**Background**

School teams compete with small robots on a table mat. In a short match the robot drives out from a start area, finds mission models, and hooks, lifts or pushes them. Our schools need a wheeled competition robot with a lifting rake, supplied as a beam-and-pin construction kit, so that pupils can build it, alter it and take it apart again. We make educational construction sets. We have our own moulding halls, toolroom, printing, packing and assembly lines, and regular suppliers of castings, pressings, turned parts, springs, extrusions, electronics, motors and cables.

**Goals**

- Drive at 0.3 m/s on the level mat, and measure travel in steps of 0.5 mm or finer.
- Push a mission model with 3 N, forwards or backwards.
- Hook loops across a width of 150 mm, and at one point reach to within 5 mm of the mat without touching it.
- Lift 50 g through at least 80 mm.
- Sense a wall 2 m ahead.
- Carry fixed tools on its sides that catch or nudge models in passing.

**Constraints**

- 100,000 kits a year, one robot from each.
- With the rake anywhere in its travel, the robot stays within 400 mm length, 250 mm width and 250 mm height.
- At most 1.0 kg with cells.
- It must not tip when tilted by 10° in any direction.
- Supply: 9 V from AA cells (IEC LR6). Pupils build the robot and change the cells without tools.
- It must fit the sets that schools own: holes at 8 mm pitch, 4.8 mm pins and cross axles, and module 1 gears with 20° pressure angle.
- Motors and sensors connect by six-pole modular plugs with offset latch, and the computer by USB type B.
- Indoor use, on a dry table.

## Design

**1. What the mat asks of the robot**

I budget 0.9 kg, or 8.8 N. The estimated centre of mass lies 44 mm behind the wheel axle and 89 mm high.

- *Grip.* With the rear support 152 mm behind the axle, the tyres carry 1 − 44/152 = 71 %, or 3.1 N each. At a friction of 0.85 a tyre slips at 3.1 × 0.85 × 0.0408 = 0.11 N m. That sets the drive load.
- *Lifting.* A 50 g load on the long prong, at most 176 mm ahead of the axle, moves the centre of mass to (0.9 × 44 − 0.05 × 176)/0.95 = 32 mm behind it, so the robot stays on its tail.

**2. Two driven wheels and a castor**

Four driven wheels would have to drag their tyres sideways in every turn. With a 130 mm wheelbase, that takes about 0.85 × 8.8 × 0.065 = 0.49 N m, against the 0.51 N m that the same grip gives over a 136 mm track. Turns would be jerky and headings poor. I use two 81.6 mm tyres and a hard, crowned 25.6 mm tail wheel with 24 mm of trail.

The rake goes in front, the controller brick above the drive motors, and the castor behind.

**3. One servo for three axes**

All three axes use the same unit: a bought 9 V can motor of 8,200 rpm and a 48:1 spur train (4 × 3 × 2 × 2). It gives 170 rpm free, 0.17 N m at work and 0.5 N m stalled.

- The output gear's teeth see 0.5/0.009 = 56 N at stall. Over a 4.8 mm face at module 0.9, with a form factor of 2.5, that is about 32 MPa. The last idler, third gear and second gear are therefore glass-filled nylon, and the output gear is acetal.
- An encoder wheel with 12 windows turns 15 times per hub turn: 180 windows, 360 edges on one channel, so one count per degree; the second channel gives the direction.
- The gears between the motor's pinion and the output gear run on hardened steel pins. The long one locates the gear-side shell; the neck's three enter slots that take up moulding scatter.

**4. Gearing the wheels for fine steps**

A wheel straight on the hub would move 81.6π/360 = 0.71 mm per count, which misses 0.5 mm. A 24:36 pair cuts this to 0.71 × 24/36 = 0.47 mm and gives 113 rpm, or 0.48 m/s at 9 V.

| Axis | Needed | At work | Stalled |
|---|---|---|---|
| Wheel | 0.11 N m | 0.23 N m | 0.68 N m |
| Rake | 0.13 N m | 0.17 N m | 0.50 N m |

The pair needs about 30 mm between centres, but the grid would put the hub 28.8 mm from the axle. So each drive motor pivots on its last rail hole, and a link lifts its lug. A tilt of 1.7° sets 30.3 mm.

A 20:40 pair on the same centres would step finer, at 0.36 mm, but its 0.36 m/s at 9 V would fall below 0.3 m/s at about 7.4 V, with the cells only part used. With 24:36, 0.3 m/s running free lasts down to about 5.6 V, and the torque at work is still twice the need.

**5. A rake that skims the mat**

The rake hangs on two 15-hole arms, fixed to both faces of its motor's hub. Rake and load need at most (0.05 × 0.16 + 0.035 × 0.136) × 9.81 = 0.13 N m, taking the rake as 35 g at the crossbar. Direct drive is enough and adds no gear backlash.

The crossbar carries five T-beams, one lengthened by a beam. With a level crossbar, a 9-hole beam would end about 10 mm above the mat and an 11-hole beam about 6 mm below it. I keep the 11-hole beam and roll the head by 7.2°: two half-pitch blocks, 64 mm apart, stand one each way up. The tip then clears the mat by 4.6 mm, as long as the wheel axles stay straight.

A short axle under the left arm is the lower stop. Without it, a stalled motor could press the prong down with 0.5/0.152 = 3.3 N. About the castor that is 3.3 × 320 = 1,050 N mm against the robot's 8.8 × 108 = 950 N mm, and the tyres would lift.

The arm lies on a 6.2 mm sleeve on that axle. On the bare 4.8 mm axle the tip would clear the mat by only 2.4 mm, and it drops 320/152 = 2.1 times as far as the wheel axles sag, so 1.2 mm of sag would let it touch. The sleeve's 0.7 mm wall lifts it by 0.7 × 152/48 = 2.2 mm, and even 2 mm of sag leaves 4.6 − 2.1 × 2 = 0.4 mm. But the axle's 0.1 mm play in bearings 16 mm apart takes 2.1 × (0.05 + 0.1 × 40/16) = 0.6 mm, so at that sag the tip would touch. Moving the axle up a hole would lift the tip far beyond 5 mm.

**6. Joints for children's hands**

- *Beams* are ABS, 7.6 × 7.8 mm, with 4.9 mm holes and cored-out pockets between them.
- *Pins* are nylon, because their slotted jaws must bend. The 5.5 mm lip snaps behind the hole, and a 4.96 mm rib gives friction.
- *Cross axles* are acetal, which slides; section 11 gives their sag. Cross holes are 0.02 mm under the axle, and 0.04 mm in end sockets.
- *Half bushes* locate shafts in the half-pitch gaps.

**7. Brick, sensor and cables**

Six AA cells lie side by side at 14.8 mm pitch, on spring-strip contacts. Moulded posts stop a cell before it overbends a contact. Main board and display board are held by screws, and the end plates are trapped between the shells.

I choose ultrasound for the wall, as an infrared reading changes with the colour of the wall. The sensor's eyes stand 28 mm above the mat and look under the crossbar.

Four flat six-core cables join three motors and the sensor to the brick. In motors and sensor, lips round the sockets take the pull of a plug; the brick's sockets are soldered to its main board.

**8. Making 100,000 kits**

- *Injection moulding* for all plastic pieces; half bushes alone run to 3.5 million a year. Beams part at half thickness, where core pins meet in the holes, and walls carry about 1° of draft. Sockets and cross-drilled holes need slides.
- *Tyres* are moulded in TPE, 1.5 mm under the rim seat, and stretched on.
- *Keys* are pressed in silicone.
- *Contacts* are stamped from 301 spring steel, nickel-plated and heat-staked.
- *Bought:* can motors, needle rollers, screws, optical forks, sockets, plugs, display, loudspeaker, transducers and cells. Boards are etched, placed and soldered.

**9. Building it, and changing cells**

1. Factory: build and close the servos, brick and sensor with screws.
2. Pupils: stand the rake motor between its posts, and add arms and spine.
3. Add sills, drive motors, ties and castor, working outward.
4. Fit the sensor with the rake stop and its sleeve, then brace, gears and horns.
5. Add the side walls and side tools, and press the brick with its upper frames on to four upright pins.
6. Fit wheels, rake head and cables. Home the rake on its stop.

For new cells, pull the three rear plugs, lift the brick off its pins, free the sensor plug and press the cover's thumb latch.

**10. Check against the brief**

| Target | Verdict |
|---|---|
| 0.3 m/s | Met by calculation: 0.48 m/s free at 9 V, and 0.48 × (1 − 0.11/0.68) = 0.40 m/s with the tyres about to slip; running free, 0.3 m/s down to about 5.6 V |
| Steps of 0.5 mm | Met: 0.47 mm |
| Push 3 N | Met by calculation: 3.7 N forwards at the lowered crossbar, 76 mm up, where the push takes load off the tyres; 4.3 N backwards with the castor leading; mat grip to be tested. Missed forwards just after reversing: 0.85 × 8.8 × 60/(104 + 0.85 × 76) = 2.7 N, so the robot must first roll until the castor trails |
| Rake 150 mm wide | Met: outer prongs 160 mm apart on a 184 mm crossbar |
| Within 5 mm of the mat | Open: 4.6 mm clear on straight axles, but touching if they sag by 2 mm, as play uses up the last 0.4 mm. Sag, creep and play are to be tested under full weight, and the sleeve's diameter reset to suit before release |
| Lift 50 g by 80 mm | Height met by calculation: 104 mm at the crossbar. Holding the load isn't: even at the top the prongs slope down by 25°, so a loop slides off. They need hooked ends, which aren't in the model yet |
| Wall at 2 m | To be tested |
| Side tools | Met: hook on the right, tooth and fitting on the upper frames |
| 400 × 250 × 250 mm | Met: 346 long as the prong swings past level, 184 wide, 197 high with the rake up |
| 1.0 kg | Met by estimate: 0.9 kg; to be weighed |
| 10° tilt | Met by estimate: about 15° at the weakest, across the line from tyre to castor, with the rake up and the castor swung aside; to be tested |
| 9 V from AA cells | Met: six cells |
| No tools | Met in the layout: neither building nor changing cells calls for one; the tightest push fits to be tested with pupils |
| Existing sets, plugs, USB | Met in the sizes: 8 mm pitch, 4.8 mm pins and axles, module 1 at 20°, offset-latch sockets, USB type B; fit with the schools' own pins to be tested |
| 100,000 kits a year | Not shown: mould cavities and cycle times to be worked out |
| Indoors, dry table | Met: no piece needs sealing there |

**11. What it costs, and what stays open**

- The brick sits high. A stop harder than about 44/89 = 0.49 g, or 0.36 g with a load on the rake, tips the robot on to its rake, so programs must slow down gradually. The brick's software has yet to enforce that.
- Each wheel hangs 40 mm outside its outer bearing. The axle sees 3.1 × 40 = 125 N mm, about 18 MPa, and up to 33 MPa when the tyre slides sideways; acetal yields at about 65 MPa. A bare axle would sag by up to 2 mm; the sleeves on it reduce this.
- A wheel jammed solid at 0.68 N m would twist its axle. Normally the tyre slips first, but the drive motors' 2 A limit must come down to what the axle bears.
- Cross holes must be tuned to 0.01 mm, closer than ordinary moulding, and the tightest axles may need an estimated 45 N to push in. If pupils can't, the grip must be reduced.
- Changing cells means lifting off the brick.

design.py (build123d, millimetres) builds the pieces and their assembly, and ends with product, the parts list, where each made piece names the folder of its shop programs. Its other words: bodies: what moves as one, the first standing still; joins: how the copies of a body hold; joints: a tree, each at 0 in the pose drawn; stops: copies that meet at the end of a range; couples: gears, screws, belts and cables; rolls: how it runs on the floor; cables: drawn only; order: each copy with the way it comes from, and how far; show: about six seconds of the product at work; along: threaded on before the wire is fixed; yearly: how many are made in a year; spec: the ratings, loads, sizes and flows of such a product; drives: what moves each axis; tools: tool points with their payload. Part 1 of 3:

FILE: design.py
"""Two-wheeled competition robot with a lifting rake, built from a moulded beam-and-pin kit."""

import math
from collections import defaultdict
from contextlib import contextmanager
from functools import cache

from build123d import *


PITCH = 8
BEAM_W = 7.6  # leaves a 0.9 wall beside the recess
BEAM_T = 7.8
HOLE = 4.9
RECESS, RECESS_DEEP = 5.6, 0.8
LAND = BEAM_T / 2 - RECESS_DEEP
CONE_FOOT, CONE_TOP = LAND - 0.35, LAND + 0.1  # the recess's floor is a cone, which closes a pin's jaws going in and coming out
POCKET_W, POCKET_DEEP, HOLE_RING = 4.6, 1.5, 7.5
DRAFT, GRIP_DRAFT = 1, 0.6
PLAY = 0.1  # at each end of a piece that fills whole pitches
PIN, PIN_BORE, PIN_RIB = 4.8, 3.2, 4.96
PIN_LIP, LIP_BACK, LIP_FRONT, COLLAR = 5.5, 0.58, 0.5, 0.7  # the lip is a ramp both ways, of about 35 degrees at the back and 42 at the front
PIN_SLOT, PIN_SLOT_LONG = 1.1, 5.8
PIN_BEAD, BEAD_WINDOW = 5.2, (2.6, 9.2)  # on a long pin; the window from and to, counted from the collar
BEAD_RAMP = 1  # on each side of the bead, flat enough for fingers to push and pull the pin
AXLE, AXLE_ARM = 4.8, 1.8
AXLE_GRIP, SOCKET_GRIP = 0.02, 0.04  # a hand's push fit, tuned in the moulds to 0.01; a socket grips only the axle's end
BUSH, BUSH_WAIST, BUSH_FLANGE = 7.3, 6.2, 1.1
BEND = math.degrees(math.atan2(4, 3))  # the 3-4-5 angle of a bent beam
FRAME_L, FRAME_W = 6 * PITCH, 4 * PITCH
ARC_R, ARC_T = 2 * PITCH, 3.9
TOOTH_HIGH, TOOTH_BLADE = 26, 4
WRIST_DROP, WRIST_NOSE = PITCH / 2, 3.4

# Wheels and open gears (module 1, 20 degrees)
PRESSURE_ANGLE, BACKLASH, ROOT_ROUND = 20, 0.16, 0.5  # backlash and height of the rounded root in modules
DRIVER_TEETH, WHEEL_TEETH = 24, 36  # the top fitting and the stiffeners beside the rims are the same two gears
SPUR_FACE, BEVEL_FACE, BEVEL_DROP, GEAR_WEB = 3.8, 3, 3, 2
TYRE_D, TYRE_CROWN, TREAD, TYRE_WALL, KNOBS, KNOB_SHARE = 81.6, 8, 1, 2.6, 28, 0.7
KNOB_ROWS = [(-14, 14, 0), (21, 44, 0.5), (50, 69, 0)]  # from and to round the crown, stagger
RIM_D, RIM_W, RIM_WALL, RIM_BEAD, SPOKES = 61.6, 14, 1.8, 1, 6
RIM_RING, DISH_D = 3, 41.6  # the flat ring of its face, and the floor of the dish
RIM_ROOT = 1.1  # radius at the bottom of the hollow under the tyre
TYRE_BORE = RIM_D - 1.5  # as moulded; stretched on to the rim, it grips far harder than on the mat
TAIL_D, TAIL_W, TAIL_CROWN, TAIL_RIM, TAIL_HOLES_R = 25.6, 7.4, 1, 2.4, 7.1

# Servo unit: x from the hub to the socket, y toward the drum, z along the hub
WALL = 1.4
ROOT_R, UPRIGHT_R = WALL / 2, 1  # inside the shells of servo and brick: where a wall meets a floor, and where two walls meet
NOSE_R, NOSE_HALF, NOSE_FLOOR, NOSE_LIP = 12, 6, 4, 0.95
NECK_W, NECK_HALF, NECK_END = 22, 7.9, 43
BODY_HALF, BELLY, BODY_END, STEP = 11.9, -3.5, 91.5, 83.5
BROW = [(62, BELLY), (77, BELLY), (STEP, 2)]
DRUM, DRUM_R, CAP_R, CAP_HALF, LOBE_R = (64, 16), 19, 16.9, 19.6, 10.9
CAP_BLEND, BODY_BLEND, NECK_BLEND = 2.4, 1.2, 1
NECK_CORNER_R = 1.6  # inside, where the neck's sides meet the nose
RAIL_HOLES = [((7 + n) * PITCH, -PITCH) for n in range(3)]
LUG_HOLES = [((2 + n) * PITCH, 3 * PITCH) for n in range(3)]
BAND_FROM, BAND_TO, BAND_RIBS, BAND_HALF = 40, 135, 11, 7.7
BOX_FROM, BOX_END, BOX_W = 81, 96.6, 16
BOX_NOTCH_FROM = 79  # clear of the drum's wall, which so ends at full thickness beside the box
JACK_FACE, JACK_LIP, JACK_POST = 95.3, 1, (87, 13.5)  # lips round the socket take a pull on the cable
CAN_D, CAN_LONG, CAN_BOSS, CAN_SHAFT, CAN_SCREW_R, CAN_SCREW_ANGLE = 30, 19.5, 6, 1.5, 9.5, 120
PLATE_Z, PLATE_T = 5, 1.6
SHAFT, SHAFT_BORE, SHAFT_SEAT, PINION_BORE, SLEEVE, SECOND_COLLAR, SHAFT_BOSS = 1.5, 1.7, 1.48, 1.46, 3.3, 10.2, 3.7
SHAFT_END, BOSS_FACE, LOBE_BOSS_FACE, CAP_BOSS_FACE, BOSS_ROOM = 7, 4.9, 9.8, 12.8, 4.2
SHAFT_SOCKET, SOCKET_SLOT, SOCKET_DEEP = 1.56, 0.3, 5.5  # in the gear shell; a slot is so much longer than wide
ENCODER_HUB = 8.2
SHORT_PIN, GEAR_PIN, LONG_PIN, PIN_END_ROOM = 9.8, 13.8, 17.8, 0.2  # DIN 5402 needle rollers, which are never over length
JOURNAL, SQUARE, SQUARE_GRIP, HUB_BACK, HUB_STEP_R = 12.4, 7, 0.1, 6.2, 9
# Gear train 48:1, each gear as (module, teeth, profile shift, from z, to z)
PINION = (0.4, 10, 0.3, 7, 12.8)
ENCODER = (0.4, 32, -0.3, 11.4, 12.6)
IDLER = (0.4, 30, -0.3, 7.2, 9.6)
FIRST_WHEEL, FIRST_PINION = (0.4, 40, 0.3, 7.2, 9.6), (0.6, 9, 0.3, 2.7, 7.2)
SECOND_WHEEL, SECOND_PINION = (0.6, 27, -0.3, 2.7, 5.7), (0.8, 10, 0.3, -6.1, 1.7)
THIRD_WHEEL, THIRD_PINION = (0.8, 20, -0.1, -6.1, -2.7), (0.9, 10, 0.25, -2.7, 2.4)
LAST_IDLER = (0.9, 13, 0.15, -2.4, 2.4)
GATE_WELL, GATE_WELL_DEEP, GATE_WELL_AT = 2, 0.5, (3, 0)  # in the last idler, whose face runs close under the nose's floor
OUTPUT = (0.9, 20, 0.1, -2.4, 2.4)
TRAIN_ANGLES = 8, -11.5, 2, 23  # from shaft to shaft, starting at the hub
WINDOWS, WINDOW_FROM, WINDOW_TO = 12, 3.4, 4.9
ENCODER_BOARD, ENCODER_BOARD_AT = (17, 9.2, 1), (66.8, 7.8, 13.1)
TONGUE, TONGUE_X, ENCODER_LEAD, ENCODER_LEAD_PITCH = (5, 2.8), -4.6, (5, -3.4), 1.5  # on the encoder board
LEAD_WAY, LEAD_WAY_D = (79.3, 12.8), 2.6  # where its leads pass the carrier
FORK_W, FORK_REACH, FORK_HIGH, FORK_GAP = 4.4, 5.4, 6.8, 2
SHELL_SCREWS = [(14.5, -7.6, 4.1), (43.5, 16, 9.9), (78, 3.4, 9.9)]  # x, y, seat of the head
NOSE_PILOT_DEEP, POST_PILOT_DEEP, PILOT_DEEP = 6.7, 13, 8
SCREW, SCREW_PILOT, SCREW_HOLE, SCREW_HEAD, SCREW_BOSS = 2.2, 1.7, 2.4, 4.6, 4.4  # ST2.2 tapping screws

# Sockets and plugs (6P6C modular, latch offset; USB type B)
JACK, JACK_DEEP = (12.4, 13), 13
PLUG, PLUG_DROP, PLUG_IN, PLUG_OUT = (9.65, 6.6), 1.2, 10.9, 4
LATCH_W, LATCH_X, LATCH_TOP, LATCH_BARB, LATCH_STEP = 3.2, 2.7, 4.9, 0.5, (5.4, 3.3)
USB, USB_DEEP, USB_LEG, USB_LEG_PITCH, USB_LEG_BACK = (12, 11), 16.4, 2.3, 12.04, 10.3

# Brick: origin in the middle of its underside, the sensor ports face -y
BRICK_W, BRICK_L, BRICK_H, BRICK_R, BRICK_SPLIT, BRICK_WALL = 71.8, 112, 40, 3, 22, 1.5
FLOOR_UNDER, FLOOR_TOP, COVER_T = 16.7, 18, 1.5
SIDE_HOLE_Y, SIDE_HOLE_Z, SIDE_BOSS_X = (-20, 4, 28), (3.9, 11.9), 29.2
CELL_D, CELL_L, CELL_PITCH, CELLS, CELL_Z = 14.3, 50.3, 14.8, 6, 8.75  # IEC LR6
CRADLE_X, CRADLE_Z = 10, 11.5
BASE_STOP_X, SHOULDER_STOP_X = 25.3, 24.4  # where a cell's base and its shoulder are stopped
CELL_STOP_T, CELL_STOP_W, CELL_STOP_LEAD = 1.8, 7, 0.5
CONTACT_T, CONTACT_R, CONTACT_X, CONTACT_FLANGE, FINGER_W = 0.2, 0.8, 26.2, 9, 7
FLANGE_EDGE, FINGER_ROOT, FINGER_LEAN, FINGER_LONG, FINGER_FLARE, FINGER_TAIL = -2, -0.45, 12, 6.6, 50, 3  # as it lies on a cell
FINGER_FREE = 9  # degrees further in when free, 48.2 between the crowns: 2 to 4 N on cells of 49.2 to 50.5
PEG, PEG_LONG, PEG_HOLE, PEG_HEAD, PEG_X, PEG_PITCH = 1.8, 1.7, 1.9, (2.8, 0.4), 22, 7.4  # two heat-staked pegs hold each finger
LATCH_Y, SPRING_W, SPRING_T, SPRING_GAP, SPRING_TOP = 54.1, 14, 1.2, 3.8, 15.8  # the cover's thumb latch, a U-spring
CATCH_W, CATCH_Z, CATCH_HIGH, CATCH_BARB, THUMB_NOTCH = 8, 6, 2, 0.65, (16, 4)
HOOK_XS, HOOK_W, HOOK_T, HOOK_REACH = (-11, 11), 8, 1.3, 55.4  # the tongues at the cover's other end
COVER_RIB_X, COVER_RIB_TOP, COVER_SWING = 26.8, 4.5, 10
RESET_AT, RESET_HOLE = (30.5, 16), 2.4  # a pin reaches the reset button through cover and floor
PANEL_W, PANEL_TOP, PANEL_R, PANEL_BACK, PANEL_FACE = 65, 38.4, 4, 54.15, 56.8
PORT_PITCH = 15.4
PORTS = [(n - 1.5) * PORT_PITCH for n in range(4)]
MAIN_BOARD, MAIN_BOARD_Z = (67, 108.2, 1.6), 21
CASE_SCREWS = [(x, y) for x in (-30.5, 30.5) for y in (-38, 38)]
DISPLAY_BOARD, DISPLAY_BOARD_AT, USB_NOTCH = (55, 80, 1.2), (0, 2.5, 32), (11.5, 2.7)
DISPLAY_SCREWS = [(-22, 38.5), (12, 38.5), (23.5, -2), (-20, -28)]
VIEW, VIEW_Y, DISPLAY, PANE_RIM = (40.6, 26), 19, (47, 32, 4), 1.7
BEZEL, BEZEL_HIGH = (54, 38), 1
DISPLAY_PIN_PITCH, DISPLAY_PIN_INSET = 2, 1.5
ENTER_KEY, ENTER_AT = (11, 11), (0, -12)
ARROW_KEY, ARROW_X = (8, 10), 13.5
BACK_KEY, BACK_AT = (11, 5), (0, -24.5)
KEY_PROUD = 1
KEY_SKIRT, KEY_WALL, KEY_WEB, SWITCH_H, KEY_GAP = 1.8, 0.7, 0.4, 2.1, 0.3
SPEAKER_D, SPEAKER_H, SPEAKER_AT, SPEAKER_LEADS = 20, 5.2, (18.5, -30.5), (-4, 4)
RIBBON_AT, RIBBON_TO, RIBBON_CORES, RIBBON_PITCH = (-24, 13), (16, 13), 12, 1  # on the main and the display board
RIBBON_PLUG, RIBBON_BEND = 6.3, 2  # JST SH, mated

# Ultrasonic sensor: origin between the eyes, which look toward -y
EYE_PITCH, EYE_D, EYE_TUBE, EYE_OPEN, EYE_DEEP = 32, 13.4, 12, 8, 3.3
TRANSDUCER_D, TRANSDUCER_FROM = 10, 2
HEAD_W, HEAD_FROM, HEAD_TO, HEAD_R = 55, 6, 19, 5.5
SONAR_W, SONAR_L, SONAR_BOTTOM, SONAR_SPLIT, SONAR_TOP = 22, 48, -9.5, 2, 8.9
FACE_W, FACE_BOTTOM, FACE_TOP, FACE_R, FACE_FROM, FACE_TO = 49, -8, 6, 3.8, 1.2, 7.5
BROW_Z, FACE_BROW, HEAD_BROW = 1, 7.7, 9.6  # the arches over the eyes
HUMP_W, HUMP_FROM, HUMP_TO, HUMP_TOP = 19, 8.5, 20, 14
SONAR_HOLES, SONAR_RAIL_Z = [28 + n * PITCH for n in range(3)], 12.8
SONAR_BOARD, SONAR_BOARD_AT = (47, 13.6, 1.2), (0, 9, -0.2)
SONAR_SCREWS, SONAR_SEAT = [(-4.4, 25), (4.4, 25)], -2.5
SONAR_JACK, SONAR_LEAD_PITCH = (0, SONAR_L - 1.5, -0.3), 1.6

# Chassis: planes across the robot; rows (along y) and levels (along z) count holes from the wheel axle
AXLE_Z = TYRE_D / 2
SPINE_X, INNER_X, ARM_X, TIE_X, GUIDE_X, POST_X, GEAR_X, ARC_X, HORN_X, SIDE_X, WHEEL_X, HOOK_X = 4, 12, 16, 20, 24, 28, 36, 38, 40, 44, 68, 68
RAKE_HUB = (-2 * PITCH, AXLE_Z + 2 * PITCH)  # y, z
DRIVE_PIVOT, HANGER_PIN, HANGER_LONG = (12, 1), (6, 7), 2 * PITCH  # row and level of a drive motor's rear pin, and of the link that its lug hangs on
CASTOR_ROW, CASTOR_LEVEL, CASTOR_TRAIL = 16, -3.5, 3
BRICK_AT, SONAR_AT = (0, 76, 108.9), (0, -92, 28)
STOP_ROW, WRIST_HOLE = -8, 4  # the rake's lower stop, and the holes by which its head is held
STOP_SLEEVE = 6.2  # on the stop's axle; it holds the long prong 4.6 above the mat, where the bare axle would leave 2.4
RAKE_RANGE = [0, 57]  # from the lower stop up to the brace axle
PRONG_PITCH, GUIDE_LEAN = 5, 15
CABLE_T, WIRE, FINE_WIRE = 2, 0.6, 0.4

X, Y, Z = Vector(1, 0, 0), Vector(0, 1, 0), Vector(0, 0, 1)
LOW, HIGH = (Align.CENTER, Align.CENTER, Align.MIN), (Align.CENTER, Align.CENTER, Align.MAX)


def polar(radius, angle, centre=(0, 0)):
    return centre[0] + radius * math.cos(math.radians(angle)), centre[1] + radius * math.sin(math.radians(angle))


def bearing(a, b):
    return math.degrees(math.atan2(b[1] - a[1], b[0] - a[0]))


def knee_of(a, near, b, far, side):
    """The point that lies near from a and far from b, to the left of their line if side is 1."""
    span = math.dist(a, b)
    return polar(near, bearing(a, b) + side * math.degrees(math.acos((near**2 + span**2 - far**2) / (2 * near * span))), a)


def involute(angle):
    return math.tan(angle) - angle


def centres(a, b):
    """The working distance of two gears with their profile shifts."""
    alpha = working = math.radians(PRESSURE_ANGLE)
    wanted = involute(alpha) + 2 * math.tan(alpha) * (a[2] + b[2]) / (a[1] + b[1])
    for _ in range(5):
        working -= (involute(working) - wanted) / math.tan(working) ** 2
    return a[0] * (a[1] + b[1]) / 2 * math.cos(alpha) / math.cos(working)


LAST_IDLER_AT = polar(centres(OUTPUT, LAST_IDLER), TRAIN_ANGLES[0])
THIRD_AT = polar(centres(LAST_IDLER, THIRD_PINION), TRAIN_ANGLES[1], LAST_IDLER_AT)
SECOND_AT = polar(centres(THIRD_WHEEL, SECOND_PINION), TRAIN_ANGLES[2], THIRD_AT)
FIRST_AT = polar(centres(SECOND_WHEEL, FIRST_PINION), TRAIN_ANGLES[3], SECOND_AT)
IDLER_AT = knee_of(DRUM, centres(PINION, IDLER), FIRST_AT, centres(IDLER, FIRST_WHEEL), -1)
ENCODER_AT = polar(centres(PINION, ENCODER), 0, DRUM)
CAN_SCREWS = [polar(CAN_SCREW_R, CAN_SCREW_ANGLE + turn, DRUM) for turn in (0, 180)]
RAKE_LIFT = math.degrees(math.asin((BEAM_W + STOP_SLEEVE) / 2 / (RAKE_HUB[0] - STOP_ROW * PITCH)))  # the arm lies on its stop's sleeve
RAKE_ROLL = math.degrees(math.asin(WRIST_DROP / (WRIST_HOLE * PITCH)))  # the head slants 7 degrees, so that its long prong skims the mat
WRIST_X = polar(WRIST_HOLE * PITCH, RAKE_ROLL)[0]
EYES = [(-EYE_PITCH / 2, 0), (EYE_PITCH / 2, 0)]
CELL_YS = [(n - (CELLS - 1) / 2) * CELL_PITCH for n in range(CELLS)]


# ---- Shared features ----


def drafted(outline, start, end, angle=DRAFT):
    """The outline drawn out from height start to height end, narrowing by the draft."""
    neutral = Plane((0, 0, start), z_dir=Z if end > start else -Z)
    prisms = [Solid.extrude(Pos(Z=start) * face, Z * (end - start)) for face in outline.faces()]
    return Part([p.draft([f for f in p.faces() if abs(f.normal_at().Z) < 0.1], neutral, angle) for p in prisms])


def disc(diameter, *points):
    with BuildSketch() as sketch:
        with Locations(*(p[:2] for p in points or [(0, 0)])):
            Circle(diameter / 2)
    return sketch.sketch


def pad(width, length, *points, radius=0):
    with BuildSketch() as sketch:
        with Locations(*(p[:2] for p in points or [(0, 0)])):
            RectangleRounded(width, length, radius) if radius else Rectangle(width, length)
    return sketch.sketch


def figure(*points):
    """A closed polygon that faces +z."""
    area = sum(a[0] * b[1] - a[1] * b[0] for a, b in zip(points, points[1:] + points[:1]))
    with BuildSketch() as sketch:
        Polygon(*(points if area > 0 else points[::-1]), align=None)
    return sketch.sketch


def turned(*points):
    """A body of revolution about z from (radius, z) points."""
    with BuildPart() as body:
        with BuildSketch(Plane.XZ):
            add(figure(*points))
        revolve(axis=Axis.Z)
    return body.part


def both_ways(points):
    """A (radius, z) half profile and its mirror image below z = 0."""
    return [*points, *((r, -z) for r, z in reversed(points) if z)]


def lean(depth):
    return depth * math.tan(math.radians(DRAFT))


@cache
def pin_hole():
    r, out = HOLE / 2, BEAM_T / 2 + PLAY
    return turned(*both_ways([(r, 0), (r + lean(CONE_FOOT), CONE_FOOT), (RECESS / 2, CONE_TOP), (RECESS / 2 + lean(RECESS_DEEP), out), (0, out)]))


def cross(grip=0):
    with BuildSketch() as sketch:
        Rectangle(AXLE + 1, AXLE_ARM - grip)
        Rectangle(AXLE_ARM - grip, AXLE + 1)
        Circle((AXLE - grip) / 2, mode=Mode.INTERSECT)
    return sketch.sketch


@cache
def axle_hole(up=PITCH / 2, down=PITCH / 2, grip=AXLE_GRIP):
    """A cross hole that grips at z = 0 and opens toward both mouths."""
    with BuildPart() as hole:
        for end in filter(None, (up, -down)):
            add(drafted(cross(grip), 0, end, -GRIP_DRAFT))
    return hole.part


@cache
def pocket():
    """The bow-tie core-out between two holes, in the face at z = BEAM_T / 2."""
    with BuildSketch() as sketch:
        Rectangle(PITCH, POCKET_W)
        add(disc(HOLE_RING, (-PITCH / 2, 0), (PITCH / 2, 0)), mode=Mode.SUBTRACT)
    return drafted(sketch.sketch, BEAM_T / 2 + PLAY, BEAM_T / 2 - POCKET_DEEP)


def gear_outline(module, teeth, shift=0, *_):
    """Involute teeth with rounded roots, the first on +x."""
    alpha = math.radians(PRESSURE_ANGLE)
    pitch = module * teeth / 2
    base, tip, root = pitch * math.cos(alpha), pitch + module * (0.9 + shift), pitch - module * (1.25 - shift)

    def half_tooth(r):
        return math.degrees((math.pi / 2 + 2 * shift * math.tan(alpha) - BACKLASH) / teeth + involute(alpha) - involute(math.acos(min(1, base / r))))

    step, heel, edges = 360 / teeth, root + ROOT_ROUND * module, []
    foot = max(base, heel)
    for angle in (n * step for n in range(teeth)):
        for side in (-1, 1):
            edges.append(Edge.make_three_point_arc(*(polar(r, angle + side * half_tooth(r)) for r in (foot, (foot + tip) / 2, tip))))
            if heel < foot:
                edges.append(Edge.make_line(*(polar(r, angle + side * half_tooth(foot)) for r in (heel, foot))))
        edges.append(Edge.make_line(*(polar(tip, angle + side * half_tooth(tip)) for side in (-1, 1))))
        edges.append(Edge.make_three_point_arc(polar(heel, angle + half_tooth(foot)), polar(root, angle + step / 2), polar(heel, angle + step - half_tooth(foot))))
    return Face(Wire.combine(edges)[0])


def toothed(gear):
    return Solid.extrude(Pos(Z=gear[3]) * gear_outline(*gear), Z * (gear[4] - gear[3]))


# ---- Beams: holes along z, the first at the origin ----


def run(holes, angle=0, start=(0, 0)):
    return [polar(n * PITCH, angle, start) for n in range(holes)]


def straight(holes):
    return [run(holes)]


T_BEAM = [run(3, 0, (-PITCH, 0)), run(3, 90)]
L_BEAM = [run(5), run(3, 90)]
BENT_BEAM = [run(7), run(3, BEND, (6 * PITCH, 0))]
DOUBLE_BENT_BEAM = [run(7), [(6 * PITCH, 0), (8 * PITCH, 2 * PITCH)], run(3, 90, (8 * PITCH, 2 * PITCH))]


def ends(rows):
    return [rows[0][0], rows[-1][-1]]


def round_holes(rows, keyed=()):
    return [p for p in dict.fromkeys((round(x, 3), round(y, 3)) for row in rows for x, y in row) if all(math.dist(p, q) > 1 for q in keyed)]


def between(a, b):
    return Location(((a[0] + b[0]) / 2, (a[1] + b[1]) / 2, 0), (0, 0, bearing(a, b)))


def beam(rows, keyed=(), turn=0):
    gaps = [pair for row in rows for pair in zip(row, row[1:])]
    with BuildPart() as link:
        with BuildSketch(mode=Mode.PRIVATE) as outline:
            for row in rows:
                with Locations(between(row[0], row[-1])):
                    SlotCenterToCenter(math.dist(row[0], row[-1]), BEAM_W)
        add(drafted(outline.sketch, 0, BEAM_T / 2))
        with Locations(*(between(a, b) for a, b in gaps if math.dist(a, b) < PITCH + 1)):
            add(pocket(), mode=Mode.SUBTRACT)
        for a, b in gaps:
            if math.dist(a, b) > PITCH + 1:  # the slot of a slanted run
                with BuildSketch(mode=Mode.PRIVATE) as slot:
                    with Locations(between(a, b)):
                        SlotCenterToCenter(math.dist(a, b) - 2 * PITCH, HOLE)
                add(drafted(slot.sketch, 0, PITCH / 2, -DRAFT), mode=Mode.SUBTRACT)
        mirror(about=Plane.XY)
        with Locations(*round_holes(rows, keyed)):
            add(pin_hole(), mode=Mode.SUBTRACT)
        for point, row in zip(keyed, (rows[0], rows[-1])):
            with Locations(Location((*point, 0), (0, 0, bearing(row[0], row[1]) + turn))):
                add(axle_hole(), mode=Mode.SUBTRACT)
    return link.part


def make_beam_2():
    return beam(straight(2))


def make_beam_3():
    return beam(straight(3))


def make_beam_7():
    return beam(straight(7))


def make_beam_9():
    return beam(straight(9))


def make_beam_11():
    return beam(straight(11))


def make_beam_13():
    return beam(straight(13))


def make_beam_15():
    return beam(straight(15))


def make_guide_link():  # its cross hole is turned by the lean of the link
    return beam(straight(3), [(0, 0)], -GUIDE_LEAN)


def make_t_beam():
    return beam(T_BEAM)


def make_l_beam():
    return beam(L_BEAM)


def make_bent_beam():
    return beam(BENT_BEAM, ends(BENT_BEAM))


def make_double_bent_beam():
    return beam(DOUBLE_BENT_BEAM, ends(DOUBLE_BENT_BEAM))


FRAME_FACE_HOLES = [(n * PITCH, s * FRAME_W / 2) for n in (-3, -1, 1, 3) for s in (-1, 1)]
FRAME_EDGE_HOLES = [Plane((n * PITCH, s * FRAME_W / 2, 0), Z, s * Y) for n in (-2, 0, 2) for s in (-1, 1)] + [
    Plane((s * FRAME_L / 2, n * PITCH, 0), Z, s * X) for n in (-1, 0, 1) for s in (-1, 1)
]


def make_frame():
    with BuildPart() as frame:
        with BuildSketch(mode=Mode.PRIVATE) as outline:
            RectangleRounded(FRAME_L + BEAM_W, FRAME_W + BEAM_W, BEAM_W / 2)
            RectangleRounded(FRAME_L - BEAM_W, FRAME_W - BEAM_W, 0.5, mode=Mode.SUBTRACT)
            for hole in FRAME_EDGE_HOLES:  # inside, the recess is an open channel
                with Locations(Location(hole.origin - hole.z_dir * (CONE_FOOT + 1), (0, 0, 90 * abs(hole.z_dir.X)))):
                    Rectangle(RECESS, 2, mode=Mode.SUBTRACT)
        add(drafted(outline.sketch, 0, BEAM_T / 2))
        with GridLocations(PITCH, FRAME_W, 6, 2):
            add(pocket(), mode=Mode.SUBTRACT)
        mirror(about=Plane.XY)
        with Locations(*FRAME_FACE_HOLES):
            add(pin_hole(), mode=Mode.SUBTRACT)
        with Locations(*FRAME_EDGE_HOLES):
            add(edge_hole(), mode=Mode.SUBTRACT)
        with Locations(*(Plane((s * FRAME_L / 2, n * PITCH / 2, 0), Y, s * X) for n in (-3, -1, 1, 3) for s in (-1, 1))):
            add(pocket(), mode=Mode.SUBTRACT)
    return frame.part


@cache
def edge_hole():
    """A pin hole made from one side, with a recess at that side only."""
    r, out = HOLE / 2, BEAM_T / 2 + PLAY
    return turned((0, -out), (r - lean(RECESS_DEEP), -out), (r + lean(2 * CONE_FOOT), CONE_FOOT), (RECESS / 2, CONE_TOP), (RECESS / 2 + lean(RECESS_DEEP), out), (0, out))


ARC_HOLES = [(0, 0), (PITCH, 0), (ARC_R, 0), (0, PITCH), (0, ARC_R)]


def make_quarter_arc():
    with BuildPart() as arc:
        with BuildSketch(mode=Mode.PRIVATE) as outline:
            Circle(ARC_R)
            Rectangle(2 * ARC_R, 2 * ARC_R, align=(Align.MIN, Align.MIN), mode=Mode.INTERSECT)
            offset(amount=BEAM_W / 2)
        with BuildSketch(mode=Mode.PRIVATE) as window:
            Circle(ARC_R + BEAM_W / 2 - 2.4)
            with Locations((BEAM_W / 2, BEAM_W / 2)):
                Rectangle(2 * ARC_R, 2 * ARC_R, align=(Align.MIN, Align.MIN), mode=Mode.INTERSECT)
            fillet(window.vertices(), 1)
        add(drafted(outline.sketch, 0, ARC_T / 2))
        add(drafted(window.sketch, 0, ARC_T, -DRAFT), mode=Mode.SUBTRACT)
        mirror(about=Plane.XY)
        with Locations(*ARC_HOLES):
            add(axle_hole(), mode=Mode.SUBTRACT)
    return arc.part


def make_tooth():
    """Its socket lies along x, and the blade rises toward +x."""
    r, base = BEAM_W / 2, PITCH / 2 + 1.2
    with BuildPart() as tooth:
        add(drafted(figure((-BEAM_T / 2, -r), (base, -r), (base, r), (-BEAM_T / 2, r)), 0, BEAM_T / 2))
        with BuildSketch(mode=Mode.PRIVATE) as blade:
            with BuildLine():
                Polyline((0, 2 * r + 4), (-3, 2 * r + 4), (-3, 0.2 - r), (TOOTH_HIGH - PITCH / 2, 0.2 - r), (TOOTH_HIGH - PITCH / 2, -0.5))
                RadiusArc((TOOTH_HIGH - PITCH / 2, -0.5), (0, 2 * r + 4), 45)
            make_face()
        add(drafted(blade.sketch, 0, TOOTH_BLADE / 2))
        mirror(about=Plane.XY)
        with Locations(Plane(X * PITCH / 2, Y, -X)):
            add(axle_hole(PITCH + 1, 0, SOCKET_GRIP), mode=Mode.SUBTRACT)
    return tooth.part


# ---- Cross blocks and connectors ----


def cross_block(axles, pins):
    """Cross holes along z and pin holes along y, at whole pitches along x."""
    last, r = max(axles + pins) * PITCH, BEAM_W / 2
    with BuildPart() as block:
        with BuildSketch(mode=Mode.PRIVATE) as plan:
            with Locations((last / 2, 0)):
                SlotCenterToCenter(last, BEAM_W)
            if max(pins) > max(axles):
                add(pad(PITCH + 2, BEAM_W, (last, 0)))
        add(drafted(plan.sketch, 0, BEAM_T / 2))
        mirror(about=Plane.XY)
        if max(pins) > max(axles):  # this end is round about the pin hole
            with BuildSketch(Plane.XZ):
                add(pad(PITCH, 2 * PITCH, (last + PITCH / 2 + 0.3, 0)))
                add(disc(BEAM_T + 0.06, (last - 0.1, 0)), mode=Mode.SUBTRACT)
            extrude(amount=r + 1, both=True, mode=Mode.SUBTRACT)
        with Locations(*((n * PITCH, 0) for n in axles)):
            add(axle_hole(), mode=Mode.SUBTRACT)
        with Locations(*(Plane(X * n * PITCH, Z, Y) for n in pins)):
            add(pin_hole(), mode=Mode.SUBTRACT)
    return block.part


LONG_BLOCK, CENTRE_BLOCK = ([0], [1, 2]), ([0, 2], [1])


def make_long_block():
    return cross_block(*LONG_BLOCK)


def make_centre_block():
    return cross_block(*CENTRE_BLOCK)


def make_end_connector():
    """A pin hole along z, with an axle socket along x."""
    with BuildPart() as body:
        add(drafted(disc(BEAM_W), 0, BEAM_T / 2))
        mirror(about=Plane.XY)
        with Locations(Plane((0, 0, 0), Y, X)):
            Cylinder(BUSH / 2 - 0.1, 1.5 * PITCH - PLAY, align=LOW)
        with Locations(Plane(X * PITCH / 2, Y, X)):
            add(axle_hole(PITCH, 0, SOCKET_GRIP), mode=Mode.SUBTRACT)
        add(pin_hole(), mode=Mode.SUBTRACT)
    return body.part


# ---- Pins, axles and bushes: along x, centred ----

ALONG_X = Plane((0, 0, 0), Y, X)


def pin_side(pitches):
    """(radius, distance from the collar's middle) of one side of a pin: collar, a friction rib in each hole, a bead between holes, lip."""
    r, end = PIN / 2, pitches * PITCH - 2 * PLAY
    rib = [(r, 2.6), (PIN_RIB / 2, 3.3), (PIN_RIB / 2, 4.7), (r, 5.4)]
    bead = [(r, PITCH - 0.6 - BEAD_RAMP), (PIN_BEAD / 2 + 0.05, PITCH - 0.6), (r, PITCH - 0.6 + BEAD_RAMP)]
    shank = [(radius, n * PITCH + z) for n in range(pitches) for radius, z in (rib + bead if n < pitches - 1 else rib)]
    return [(PIN_LIP / 2, COLLAR), (r, COLLAR), *shank, (r, end - LIP_FRONT - LIP_BACK), (RECESS / 2, end - LIP_FRONT), (r - 0.05, end), (PIN_BORE / 2, end)]


def outside_oval(across, middle):
    """What is cut from a lip or bead, so that it stands out only where a slot lets it give."""
    with BuildPart() as cut:
        with BuildSketch(ALONG_X.offset(middle)):
            Circle(PIN)
            SlotOverall(across, PIN + 0.02, mode=Mode.SUBTRACT)
        extrude(amount=LIP_FRONT + LIP_BACK + PLAY, both=True)
    return cut.part


def pin_jaws(tip):
    """What is cut from a pin's end at x = tip. With each jaw bent in by 0.35, of the 0.55 that the slot allows, the lip is no larger than the shank."""
    with BuildPart() as cut:
        add(outside_oval(PIN_LIP, tip))
        with BuildSketch():
            with Locations((tip, 0)):
                SlotOverall(2 * PIN_SLOT_LONG, PIN_SLOT)
        extrude(amount=PIN, both=True)
    return cut.part


def friction_pin(pitches):
    """The collar stands one pitch from the -x end."""
    collar, tip = (1 - pitches / 2) * PITCH, pitches * PITCH / 2 - 2 * PLAY
    profile = [(r, collar + z) for r, z in pin_side(pitches - 1)] + [(PIN_BORE / 2 - lean(tip), 0)] + [(r, collar - z) for r, z in reversed(pin_side(1))]
    with BuildPart() as pin:
        with Locations(ALONG_X):
            add(turned(*profile))
        for side in (-1, 1):
            add(pin_jaws(side * tip), mode=Mode.SUBTRACT)
        if pitches > 2:  # a window lets the bead give
            add(outside_oval(PIN_BEAD, collar + PITCH - 0.5), mode=Mode.SUBTRACT)
            with BuildSketch():
                with Locations((collar + sum(BEAD_WINDOW) / 2, 0)):
                    SlotOverall(BEAD_WINDOW[1] - BEAD_WINDOW[0], PIN_SLOT)
            extrude(amount=PIN, both=True, mode=Mode.SUBTRACT)
    return pin.part


def make_pin():
    return friction_pin(2)


def make_long_pin():
    return friction_pin(3)


def cross_shank(start, end):
    with BuildPart() as shank:
        with BuildSketch(ALONG_X.offset(start)):
            add(cross())
        extrude(amount=end - start)
        with Locations(ALONG_X):  # a lead-in at each end
            add(turned((0, start), (AXLE / 2 - 0.5, start), (AXLE / 2 + 0.5, start + 1), (AXLE / 2 + 0.5, end - 1), (AXLE / 2 - 0.5, end), (0, end)), mode=Mode.INTERSECT)
    return shank.part


def stub_pin():
    """One side of a pin, from its collar toward -x."""
    tip = PITCH - 2 * PLAY
    with BuildPart() as pin:
        with Locations(ALONG_X):
            add(turned((0, 0), (PIN_LIP / 2, 0), *((r, -z) for r, z in pin_side(1)), (PIN_BORE / 2 - lean(tip), -1), (0, -1)))
        add(pin_jaws(-tip), mode=Mode.SUBTRACT)
    return pin.part


def axle_pin(reach):
    """A pin toward -x, a cross axle toward +x."""
    with BuildPart() as pin:
        add(cross_shank(-COLLAR, reach - 2 * PLAY))
        add(stub_pin())
    return pin.part


WRIST_HOLES = run(2, 0, (PITCH / 2, 0))


def make_wrist_block():
    """The kit's half-pitch connector: two cross holes, and across them a pin that stands half a pitch off their line."""
    r, last = BEAM_W / 2, WRIST_HOLES[1][0]
    with BuildPart() as block:
        with BuildSketch(mode=Mode.PRIVATE) as outline:
            add(figure((PLAY, -r), (last, -r), (last, r), (WRIST_NOSE, r), (WRIST_NOSE, WRIST_DROP + r), (PLAY, WRIST_DROP + r)))
            fillet(outline.vertices().group_by(Axis.Y)[-1].sort_by(Axis.X)[-1], WRIST_NOSE - 1)
            add(disc(BEAM_W, WRIST_HOLES[1]))
        add(drafted(outline.sketch, 0, BEAM_T / 2))
        with Locations(between(*WRIST_HOLES)):
            add(pocket(), mode=Mode.SUBTRACT)
        mirror(about=Plane.XY)
        with Locations(Pos(Y=WRIST_DROP) * ALONG_X.location):
            Cylinder(PIN_LIP / 2, COLLAR, align=LOW)
        with Locations((0, WRIST_DROP)):
            add(stub_pin())
        with Locations(*WRIST_HOLES):
            add(axle_hole(), mode=Mode.SUBTRACT)
    return block.part


def make_axle_pin():
    return axle_pin(PITCH)


def make_short_axle_pin():
    return axle_pin(PITCH / 2)


def axle(pitches):
    return cross_shank(PLAY - pitches * PITCH / 2, pitches * PITCH / 2 - PLAY)


def make_axle_2():
    return axle(2)


def make_axle_3():
    return axle(3)


def make_axle_4():
    return axle(4)


def make_axle_5():
    return axle(5)


def make_axle_7():
    return axle(7)


def make_axle_9():
    return axle(9)


def make_axle_12():
    return axle(12)


def bush(length):
    end, flange = length / 2 - PLAY, min(BUSH_FLANGE, length / 5)
    with BuildPart() as body:
        with Locations(ALONG_X):
            add(turned(*both_ways([(BUSH_WAIST / 2, end - flange - 0.5), (BUSH / 2, end - flange), (BUSH / 2, end), (0, end)])))
            add(axle_hole(), mode=Mode.SUBTRACT)
    return body.part


def make_bush():
    return bush(PITCH)


def make_half_bush():
    return bush(PITCH / 2)


def make_stop_sleeve():
    """A bush without flanges, on which an arm of the rake can lie."""
    with BuildPart() as sleeve:
        with Locations(ALONG_X):
            Cylinder(STOP_SLEEVE / 2, PITCH - 2 * PLAY)
            add(axle_hole(), mode=Mode.SUBTRACT)
    return sleeve.part


def make_joiner():
    with BuildPart() as joiner:
        with Locations(ALONG_X):
            Cylinder(BUSH / 2, 2 * (PITCH - PLAY))
        chamfer(joiner.edges().filter_by(GeomType.CIRCLE), 0.2)
        with Locations(ALONG_X):
            add(axle_hole(PITCH, PITCH, SOCKET_GRIP), mode=Mode.SUBTRACT)
        with BuildSketch(mode=Mode.PRIVATE) as slit:  # lets it spring
            SlotOverall(PITCH, PIN_SLOT)
        for side in (-1, 1):
            add(drafted(slit.sketch, side * AXLE_ARM / 2, side * BEAM_W, -DRAFT), mode=Mode.SUBTRACT)
    return joiner.part


# ---- Open gears and wheels: about z, centred ----


TOP_GEAR_HOLES = [polar(6.4, 45 + 90 * n) for n in range(4)]


def make_gear_24():
    with BuildPart() as gear:
        add(toothed((1, DRIVER_TEETH, 0, -SPUR_FACE / 2, SPUR_FACE / 2)))
        for side in (-1, 1):
            add(drafted(disc(HOLE_RING, (0, 0), *TOP_GEAR_HOLES), 0, side * BEAM_T / 2))
        with Locations(*TOP_GEAR_HOLES):
            add(pin_hole(), mode=Mode.SUBTRACT)
        add(axle_hole(), mode=Mode.SUBTRACT)
    return gear.part


def double_bevel_gear(teeth, bosses):
    tip, half = teeth / 2 + 1, BEAM_T / 2
    with BuildPart() as gear:
        add(toothed((1, teeth, 0, -half - 1, half + 1)))
        add(turned(*both_ways([(tip + 0.5, BEVEL_FACE / 2 - 0.5), (tip - BEVEL_DROP, half), (0, half)])), mode=Mode.INTERSECT)
        for side in (-1, 1):
            add(drafted(disc(teeth - 7), side * PITCH / 2, side * GEAR_WEB / 2), mode=Mode.SUBTRACT)
            add(drafted(disc(BUSH, (0, 0), *bosses), 0, side * half))
        if bosses:
            with Locations(*bosses):
                add(axle_hole(), mode=Mode.SUBTRACT)
            with PolarLocations(tip - PITCH, 4, 45):
                Hole(HOLE / 2)
        add(axle_hole(), mode=Mode.SUBTRACT)
    return gear.part


def make_gear_36():
    return double_bevel_gear(WHEEL_TEETH, [polar(PITCH + 1, 90 * n) for n in range(4)])


TYRE_INSIDE = TYRE_CROWN - TREAD - TYRE_WALL


def make_rim():
    """Dished on both faces, and hollow under the tyre, whose beads stand outside the two ridges."""
    r, half, hub, floor = RIM_D / 2, RIM_W / 2, BEAM_T / 2, DISH_D / 2
    bead, ridge = TYRE_INSIDE - PLAY, TYRE_INSIDE - PLAY - 1.3
    with BuildPart() as rim:
        add(turned(*both_ways([(floor + 2.6, 0), (r - RIM_RING + 0.2, ridge - 0.2), (r + RIM_BEAD, ridge), (r + RIM_BEAD - 0.1, bead), (r, bead), (r - lean(half - bead), half), (r - RIM_RING, half),
                               (r - RIM_RING - 0.5, half - RIM_WALL), (floor, RIM_WALL / 2), (BEAM_W / 2, RIM_WALL / 2), (BEAM_W / 2 - lean(hub), hub), (0, hub)])))
        fillet(rim.edges().filter_by(GeomType.CIRCLE).filter_by_position(Axis.Z, -PLAY, PLAY), RIM_ROOT)
        with BuildSketch(mode=Mode.PRIVATE) as star:
            with PolarLocations(r / 2, SPOKES, 90):
                Rectangle(r - 6, 1.4)
        with BuildPart(mode=Mode.PRIVATE) as spokes:
            for side in (-1, 1):
                add(drafted(star.sketch, 0, side * (hub - 0.6)))
            add(turned(*both_ways([(floor + 1.5, 0), (r - RIM_RING, hub), (0, hub)])), mode=Mode.INTERSECT)
        add(spokes.part)
        add(axle_hole(), mode=Mode.SUBTRACT)
    return rim.part


def make_tyre():
    middle, carcass, step = (TYRE_D / 2 - TYRE_CROWN, 0), TYRE_CROWN - TREAD, 360 / KNOBS
    with BuildPart() as tyre:
        with BuildSketch(Plane.XZ):
            with BuildLine():
                for r in (carcass, TYRE_INSIDE):
                    ThreePointArc(*(polar(r, a, middle) for a in (-90, 0, 90)))
                for side in (-1, 1):
                    Polyline((middle[0], side * carcass), (TYRE_BORE / 2, side * carcass), (TYRE_BORE / 2, side * TYRE_INSIDE), (middle[0], side * TYRE_INSIDE))
            make_face()
        revolve(axis=Axis.Z)
        for start, end, stagger in KNOB_ROWS:
            with BuildPart(mode=Mode.PRIVATE) as knob:
                with BuildSketch(Plane.XZ):
                    with BuildLine():
                        crown = ThreePointArc(*(polar(TYRE_CROWN, a, middle) for a in (start, (start + end) / 2, end)))
                        Polyline(crown @ 1, polar(carcass - 0.5, end, middle), polar(carcass - 0.5, start, middle), crown @ 0)
                    make_face()
                revolve(axis=Axis.Z, revolution_arc=KNOB_SHARE * step)
            pair = [knob.part] if start < 0 else [knob.part, knob.part.mirror(Plane.XY)]
            add([Rot(Z=(n + stagger - KNOB_SHARE / 2) * step) * one for one in pair for n in range(KNOBS)])
    return tyre.part


def make_tail_wheel():
    """Hard and crowned, so that the castor swings easily."""
    r, half, hub = TAIL_D / 2, TAIL_W / 2, BEAM_T / 2
    with BuildPart() as wheel:
        with BuildSketch(Plane.XZ):
            with BuildLine():
                ThreePointArc((r - TAIL_CROWN, -half), (r, 0), (r - TAIL_CROWN, half))
                side = [(r - TAIL_CROWN, half), (r - TAIL_RIM, half), (r - TAIL_RIM - 0.2, GEAR_WEB / 2), (BEAM_W / 2, GEAR_WEB / 2), (BEAM_W / 2 - 0.1, hub), (0, hub)]
                Polyline(*both_ways(side))
            make_face()
        revolve(axis=Axis.Z)
        with PolarLocations(TAIL_HOLES_R, SPOKES):
            Hole(HOLE / 2)
        add(axle_hole(), mode=Mode.SUBTRACT)
    return wheel.part


# ---- Servo unit ----


def inside(polygon, inset):
    with BuildSketch() as inner:
        add(polygon)
        if inset:
            offset(amount=-inset, kind=Kind.INTERSECTION)
    return inner.sketch


def neck_sides():
    return figure((0, -NECK_W / 2), (NECK_END, -NECK_W / 2), (FIRST_AT[0] + 3, BELLY), (FIRST_AT[0] + 3, NECK_W / 2), (0, NECK_W / 2))


def neck_outline(inset):
    with BuildSketch() as outline:
        Circle(NOSE_R - inset)
        add(inside(neck_sides(), inset))
    return outline.sketch


def body_outline(inset=0):
    x, y, _ = SHELL_SCREWS[1]
    with BuildSketch() as outline:
        add(inside(figure((FIRST_AT[0], BELLY), *BROW[1:], (STEP, DRUM[1] - 9.8), (BODY_END, DRUM[1] - 9.8), (BODY_END, DRUM[1] + 2), (DRUM[0], DRUM[1] + 12), (x - 2, y + 2), (x - 5, y - 8)), inset))
        for radius, centre in ((DRUM_R, DRUM), (LOBE_R, FIRST_AT), (SCREW_BOSS / 2 + WALL + 0.6, (x, y))):
            add(disc(2 * (radius - inset), centre))
    return outline.sketch


def band_zone(gap=0):
    return figure(DRUM, *(polar(2 * DRUM_R, a, DRUM) for a in (BAND_FROM - gap, (BAND_FROM + BAND_TO) / 2, BAND_TO + gap)))


def brow_zones(gap=0):
    """Where the inner frame shows between the rails and above them, each with its half width."""
    (x0, y0), (x1, _), (x2, y2) = BROW
    return [(figure((x0 - gap, y0 - 1), (x1 + 1, y0 - 1), (x1 + 1, y0 + 2), (x0 - gap, y0 + 2)), BEAM_T / 2 + gap),
            (figure((x1 + 0.5 - gap, y0 - 1), (x2 + 1, y0 - 1), (x2 + 1, y2 - 0.3 + gap), (x1 + 0.5 - gap, y2 - 0.3 + gap)), BAND_HALF + gap)]


def carrier_zones():
    """The notches in a shell's rim, each with its depth."""
    return [(band_zone(0.3), BAND_HALF + PLAY), *brow_zones(PLAY), (pad(BOX_END - BOX_NOTCH_FROM, BOX_W + 2 * PLAY, ((BOX_NOTCH_FROM + BOX_END) / 2, DRUM[1])), BAND_HALF + PLAY)]


def rail_gap():
    """The room between the two rails, which takes one beam."""
    (x0, y), (x1, _) = RAIL_HOLES[0], RAIL_HOLES[-1]
    with BuildSketch() as outline:
        with Locations(((x0 + x1) / 2 + PITCH / 2, y)):
            SlotCenterToCenter(x1 - x0 + PITCH, 2 * (BELLY - y) + 0.2)
    return drafted(outline.sketch, 0, PITCH / 2 + PLAY)


def shell_rooms():
    with BuildPart() as room:
        add(drafted(neck_outline(WALL), 0, NOSE_FLOOR - WALL))
        with BuildSketch(mode=Mode.PRIVATE) as neck:
            add(neck_outline(WALL + 0.1))
            Circle(NOSE_R + 0.3 + WALL, mode=Mode.SUBTRACT)
            fillet(neck.vertices(), NECK_CORNER_R)
        add(blended(neck.sketch, 0, NECK_HALF - WALL, ROOT_R))
        with BuildSketch(mode=Mode.PRIVATE) as body:
            add(body_outline(WALL))
            fillet(body.vertices(), UPRIGHT_R)
        add(blended(body.sketch, 0, BODY_HALF - WALL, ROOT_R))
        add(blended(disc(2 * (CAP_R - WALL), DRUM), BODY_HALF - WALL - 1, CAP_HALF - WALL, ROOT_R))
    return room.part


def blended(outline, start, end, radius):
    """The outline drawn out with draft, its last edge rounded."""
    with BuildPart() as body:
        add(drafted(outline, start, end))
        fillet(body.edges().group_by(Axis.Z)[-1 if end > start else 0], radius)
    return body.part


def shell_outside():
    (x0, y), (x1, _) = RAIL_HOLES[0], RAIL_HOLES[-1]
    with BuildPart() as outside:
        add(drafted(disc(2 * NOSE_R), 0, NECK_HALF))
        add(blended(neck_sides(), 0, NECK_HALF, NECK_BLEND))
        with BuildSketch(mode=Mode.PRIVATE) as clear:  # the hub turns here
            Circle(NOSE_R + 0.3)
            Rectangle(15, 3 * NOSE_R)
        add(drafted(clear.sketch, NOSE_HALF, BODY_HALF, -DRAFT), mode=Mode.SUBTRACT)
        add(drafted(disc(2 * (NOSE_R - NOSE_LIP - 0.1)), NOSE_FLOOR, BODY_HALF, -DRAFT), mode=Mode.SUBTRACT)
        add(blended(body_outline(), 0, BODY_HALF, BODY_BLEND))
        add(blended(disc(2 * CAP_R, DRUM), BODY_HALF - 1, CAP_HALF, CAP_BLEND))
        with BuildSketch(mode=Mode.PRIVATE) as rail:
            add(disc(BEAM_W, (x0, y)))
            add(figure((x0, y - BEAM_W / 2), (x1 + 3, y - BEAM_W / 2), (BROW[1][0] + 0.3, y), (BROW[1][0] + 0.3, BELLY + BODY_BLEND + 0.4), (x0, BELLY + BODY_BLEND + 0.4)))
        add(drafted(rail.sketch, PITCH / 2 + PLAY, BODY_HALF))
        add(rail_gap(), mode=Mode.SUBTRACT)
        with BuildSketch(mode=Mode.PRIVATE) as lug:
            with Locations(LUG_HOLES[1]):
                SlotCenterToCenter(2 * PITCH, BEAM_W)
        add(drafted(lug.sketch, 0, PITCH - PLAY))
        add(drafted(figure((NOSE_R - 1, NECK_W / 2 - 0.7), (LUG_HOLES[-1][0] + 5, NECK_W / 2 - 0.7), LUG_HOLES[-1], LUG_HOLES[0]), 0, WALL))
    return outside.part


def motor_shell(bosses, wells):
    """The half at +z. bosses: (point, diameter, face) standing in its room; wells: screw seats, each widened from below."""
    with BuildPart() as shell:
        add(shell_outside())
        with BuildPart(mode=Mode.PRIVATE) as room:
            add(shell_rooms())
            for point, diameter, face in [(p, SHAFT_BOSS, BOSS_FACE) for p in (THIRD_AT, SECOND_AT)] + bosses:
                add(drafted(disc(diameter, point), face, CAP_HALF, -DRAFT), mode=Mode.SUBTRACT)
        add(room.part, mode=Mode.SUBTRACT)
        add(drafted(disc(JOURNAL + 0.3), NOSE_FLOOR + PLAY, 0, -DRAFT), mode=Mode.SUBTRACT)
        for zone, half in carrier_zones():
            add(drafted(zone, half, 0, -DRAFT), mode=Mode.SUBTRACT)
        with Locations(*((*p, PITCH) for p in RAIL_HOLES), *((*p, PITCH / 2) for p in LUG_HOLES)):
            add(pin_hole(), mode=Mode.SUBTRACT)
        with Locations(*(Pos(Z=waist) * between(*pair) for holes, waist in ((RAIL_HOLES, PITCH), (LUG_HOLES, PITCH / 2)) for pair in zip(holes, holes[1:]))):
            add(pocket(), mode=Mode.SUBTRACT)
        for x, y, seat in wells:
            add(drafted(disc(SCREW_HEAD, (x, y)), seat, BODY_HALF + PLAY, -DRAFT), mode=Mode.SUBTRACT)
            add(drafted(disc(SCREW_HOLE, (x, y)), seat, -1, -DRAFT / 2), mode=Mode.SUBTRACT)
    return shell.part


def make_gear_shell():
    """The half over the first gear stage; the screws pass through it.

    The long pin locates it. The three pins of the neck enter slots that point at the long pin: they take up the scatter of the two mouldings, and hold the pins across.
    """
    faces = [0, PLATE_Z + PLATE_T, PLATE_Z + PLATE_T]
    shafts = [(LAST_IDLER_AT, LAST_IDLER[4] + 0.2), (FIRST_AT, LOBE_BOSS_FACE), (IDLER_AT, LOBE_BOSS_FACE), (ENCODER_AT, CAP_BOSS_FACE)]
    bosses = [(point, SHAFT_BOSS, face) for point, face in shafts]
    bosses += [(s, SCREW_BOSS, face) for s, face in zip(SHELL_SCREWS, faces)] + [(s, SCREW_HEAD + 2, s[2] - WALL) for s in SHELL_SCREWS]
    with BuildPart() as shell:
        add(motor_shell(bosses, SHELL_SCREWS))
        for points, end in (([FIRST_AT], LONG_PIN - SHAFT_END), ([IDLER_AT, ENCODER_AT], PLATE_Z + SHORT_PIN)):
            with Locations(*((*point, end + PIN_END_ROOM) for point in points)):
                Cylinder(SHAFT_SOCKET / 2, SOCKET_DEEP, align=HIGH, mode=Mode.SUBTRACT)
        with BuildSketch(Plane.XY.offset(GEAR_PIN - SHAFT_END + PIN_END_ROOM)):
            for point in (LAST_IDLER_AT, THIRD_AT, SECOND_AT):
                with Locations(point):
                    SlotCenterToCenter(SOCKET_SLOT, SHAFT_SOCKET, bearing(point, FIRST_AT))
        extrude(amount=-SOCKET_DEEP, mode=Mode.SUBTRACT)
    return shell.part

def make_can_shell():
    """The half round the can; it takes the gear pins and the screws' threads."""
    bosses = [(LAST_IDLER_AT, SLEEVE - 0.2, 0.2 - LAST_IDLER[3]), (FIRST_AT, SHAFT_BOSS, BOSS_FACE), (SHELL_SCREWS[0], SCREW_BOSS, 0), (SHELL_SCREWS[1], SCREW_BOSS + WALL, 0)]
    with BuildPart() as shell:
        add(mirror(motor_shell(bosses, []), Plane.XY, mode=Mode.PRIVATE))
        add(drafted(disc(SCREW_BOSS - 0.3, *SHELL_SCREWS[1:]), PLATE_Z, WALL / 2 - BODY_HALF, -GRIP_DRAFT))
        add(drafted(disc(SHAFT_BOSS, JACK_POST), -JACK[0] / 2 - PLAY, WALL / 2 - BODY_HALF, -DRAFT))
        with Locations(*((*p, -SHAFT_END) for p in (LAST_IDLER_AT, THIRD_AT, SECOND_AT, FIRST_AT))):
            Cylinder(SHAFT_SEAT / 2, SHAFT_END, align=LOW, mode=Mode.SUBTRACT)
        add(drafted(disc(SCREW_PILOT, SHELL_SCREWS[0]), 0, -NOSE_PILOT_DEEP, GRIP_DRAFT), mode=Mode.SUBTRACT)
        add(drafted(disc(SCREW_PILOT, *SHELL_SCREWS[1:]), PLATE_Z, PLATE_Z - POST_PILOT_DEEP, GRIP_DRAFT), mode=Mode.SUBTRACT)
    return shell.part


def carrier_plate():
    with BuildSketch() as plate:
        add(disc(2 * (DRUM_R - WALL - 0.4), DRUM))
        with BuildSketch() as to_band:
            add(disc(2 * DRUM_R - WALL, DRUM))
            add(band_zone(-2), mode=Mode.INTERSECT)
        for screw in SHELL_SCREWS[1:]:
            add(disc(SCREW_BOSS, screw))
            with Locations(between(screw, DRUM)):
                Rectangle(math.dist(screw[:2], DRUM), SCREW_BOSS - 0.4)
        add(figure((BROW[1][0] + 1, BELLY + 1.6), (STEP - 2.5, BELLY + 4.2), (SHELL_SCREWS[2][0] + 1, BELLY + 7.5), (BROW[1][0] + 1, BELLY + 6.5)))
        add(pad(6, BOX_W - 5, (BOX_FROM - 2, DRUM[1] - 1)))
        add(disc(8.4, FIRST_AT), mode=Mode.SUBTRACT)
    return plate.sketch


def socket_pocket():
    """Open toward the can shell, with a window for the plug at one end and for the leads at the other."""
    middle = (JACK_FACE - JACK_DEEP / 2, DRUM[1])
    with BuildPart() as room:
        add(drafted(pad(JACK_DEEP + PLAY, JACK[1] + PLAY, middle), (JACK[0] + PLAY) / 2, -PITCH, -GRIP_DRAFT))
        add(drafted(pad(BOX_END - BOX_FROM + 2 * PLAY, JACK[1] - 2 * JACK_LIP, middle), PLATE_Z, -PITCH, -DRAFT))
    return room.part


def make_motor_carrier():
    """Inner frame: the can's plate, the ribbed band, the brow and the socket's box."""
    top, (_, high, thick), (board_x, board_y, board_z) = PLATE_Z + PLATE_T, ENCODER_BOARD, ENCODER_BOARD_AT
    with BuildPart() as carrier:
        with BuildSketch(mode=Mode.PRIVATE) as band:
            add(disc(2 * DRUM_R, DRUM))
            with Locations(DRUM):
                with PolarLocations(DRUM_R, BAND_RIBS, BAND_FROM + 5, BAND_TO - BAND_FROM - 10, endpoint=True):
                    Rectangle(0.8, 1.6)
            add(disc(2 * (DRUM_R - WALL), DRUM), mode=Mode.SUBTRACT)
            add(band_zone(), mode=Mode.INTERSECT)
        add(drafted(band.sketch, 0, BAND_HALF))
        for zone, half in brow_zones():
            with BuildSketch(mode=Mode.PRIVATE) as brow:
                add(body_outline())
                add(body_outline(WALL), mode=Mode.SUBTRACT)
                add(zone, mode=Mode.INTERSECT)
            add(drafted(brow.sketch, 0, half))
        add(drafted(pad(BOX_END - BOX_FROM, BOX_W, ((BOX_FROM + BOX_END) / 2, DRUM[1])), 0, BAND_HALF))
        mirror(about=Plane.XY)
        extrude(Pos(Z=PLATE_Z) * carrier_plate(), PLATE_T)
        slot = (board_x + TONGUE_X, board_y - thick / 2)
        add(drafted(pad(TONGUE[0] + 2.4, thick + 2.4, slot), top, board_z - high / 2))
        extrude(Pos(Z=PLATE_Z) * pad(TONGUE[0] - 0.08, thick - 0.08, slot), PITCH, mode=Mode.SUBTRACT)
        add(drafted(disc(SHAFT_BOSS, IDLER_AT), top, IDLER[3] - 0.2))
        add(drafted(disc(SHAFT_BOSS, ENCODER_AT), top, ENCODER_HUB - 0.2))
        for diameter, points in ((CAN_BOSS + 0.1, [DRUM]), (2.2, CAN_SCREWS), (SCREW_HOLE, SHELL_SCREWS[1:]), (SHAFT_SEAT, [IDLER_AT, ENCODER_AT]), (LEAD_WAY_D, [LEAD_WAY])):
            extrude(Pos(Z=PLATE_Z) * disc(diameter, *points), ENCODER_HUB - PLATE_Z, mode=Mode.SUBTRACT)
        add(socket_pocket(), mode=Mode.SUBTRACT)
    return carrier.part


MOTOR_JACK = Plane((JACK_FACE, DRUM[1], 0), Z, X)


def make_hub():
    """Its square spigot keys into the output gear."""
    with BuildPart() as hub:
        add(drafted(disc(2 * NOSE_R), PITCH, BODY_HALF))
        add(drafted(disc(2 * NOSE_R), PITCH, HUB_BACK))
        add(drafted(disc(2 * HUB_STEP_R), HUB_BACK, PITCH - LAND))
        add(drafted(pad(SQUARE, SQUARE, radius=0.6), PLAY / 2, HUB_BACK, -GRIP_DRAFT))
        with Locations((0, 0, PITCH)):
            add(axle_hole(PITCH / 2, PITCH), mode=Mode.SUBTRACT)
            with PolarLocations(PITCH, 4):
                add(pin_hole(), mode=Mode.SUBTRACT)
        with BuildSketch(mode=Mode.PRIVATE) as cores:
            Circle(NOSE_R - WALL)
            add(disc(HOLE_RING + 0.4, *(polar(PITCH, 90 * n) for n in range(4))), mode=Mode.SUBTRACT)
            Circle(SQUARE - 0.6, mode=Mode.SUBTRACT)
        add(drafted(cores.sketch, BODY_HALF + PLAY, PITCH + PLAY), mode=Mode.SUBTRACT)
    return hub.part


def make_output_gear():
    with BuildPart() as gear:
        add(toothed(OUTPUT))
        add(turned(*both_ways([(JOURNAL / 2 + 1.2, NOSE_FLOOR - WALL - 0.2), (JOURNAL / 2, NOSE_FLOOR - WALL - 0.2), (JOURNAL / 2, NOSE_FLOOR), (0, NOSE_FLOOR)])))
        for side in (-1, 1):
            add(drafted(pad(SQUARE - SQUARE_GRIP, SQUARE - SQUARE_GRIP, radius=0.55), 0, side * HUB_BACK, -GRIP_DRAFT), mode=Mode.SUBTRACT)
    return gear.part


def train_gear(gears, sleeve=None, bore=SHAFT_BORE, sunk=(), across=SLEEVE):
    """sunk: the sides on which a boss of the shells reaches into the gear."""
    with BuildPart() as gear:
        for teeth in gears:
            add(toothed(teeth))
        if sleeve:
            add(drafted(disc(across), *sleeve))
        for side in sunk:
            add(drafted(disc(BOSS_ROOM), side * (BOSS_FACE - 0.2), side * NECK_HALF, -DRAFT), mode=Mode.SUBTRACT)
        Cylinder(bore / 2, 2 * CAP_HALF, mode=Mode.SUBTRACT)
    return gear.part


def make_pinion():
    return train_gear([PINION], bore=PINION_BORE)
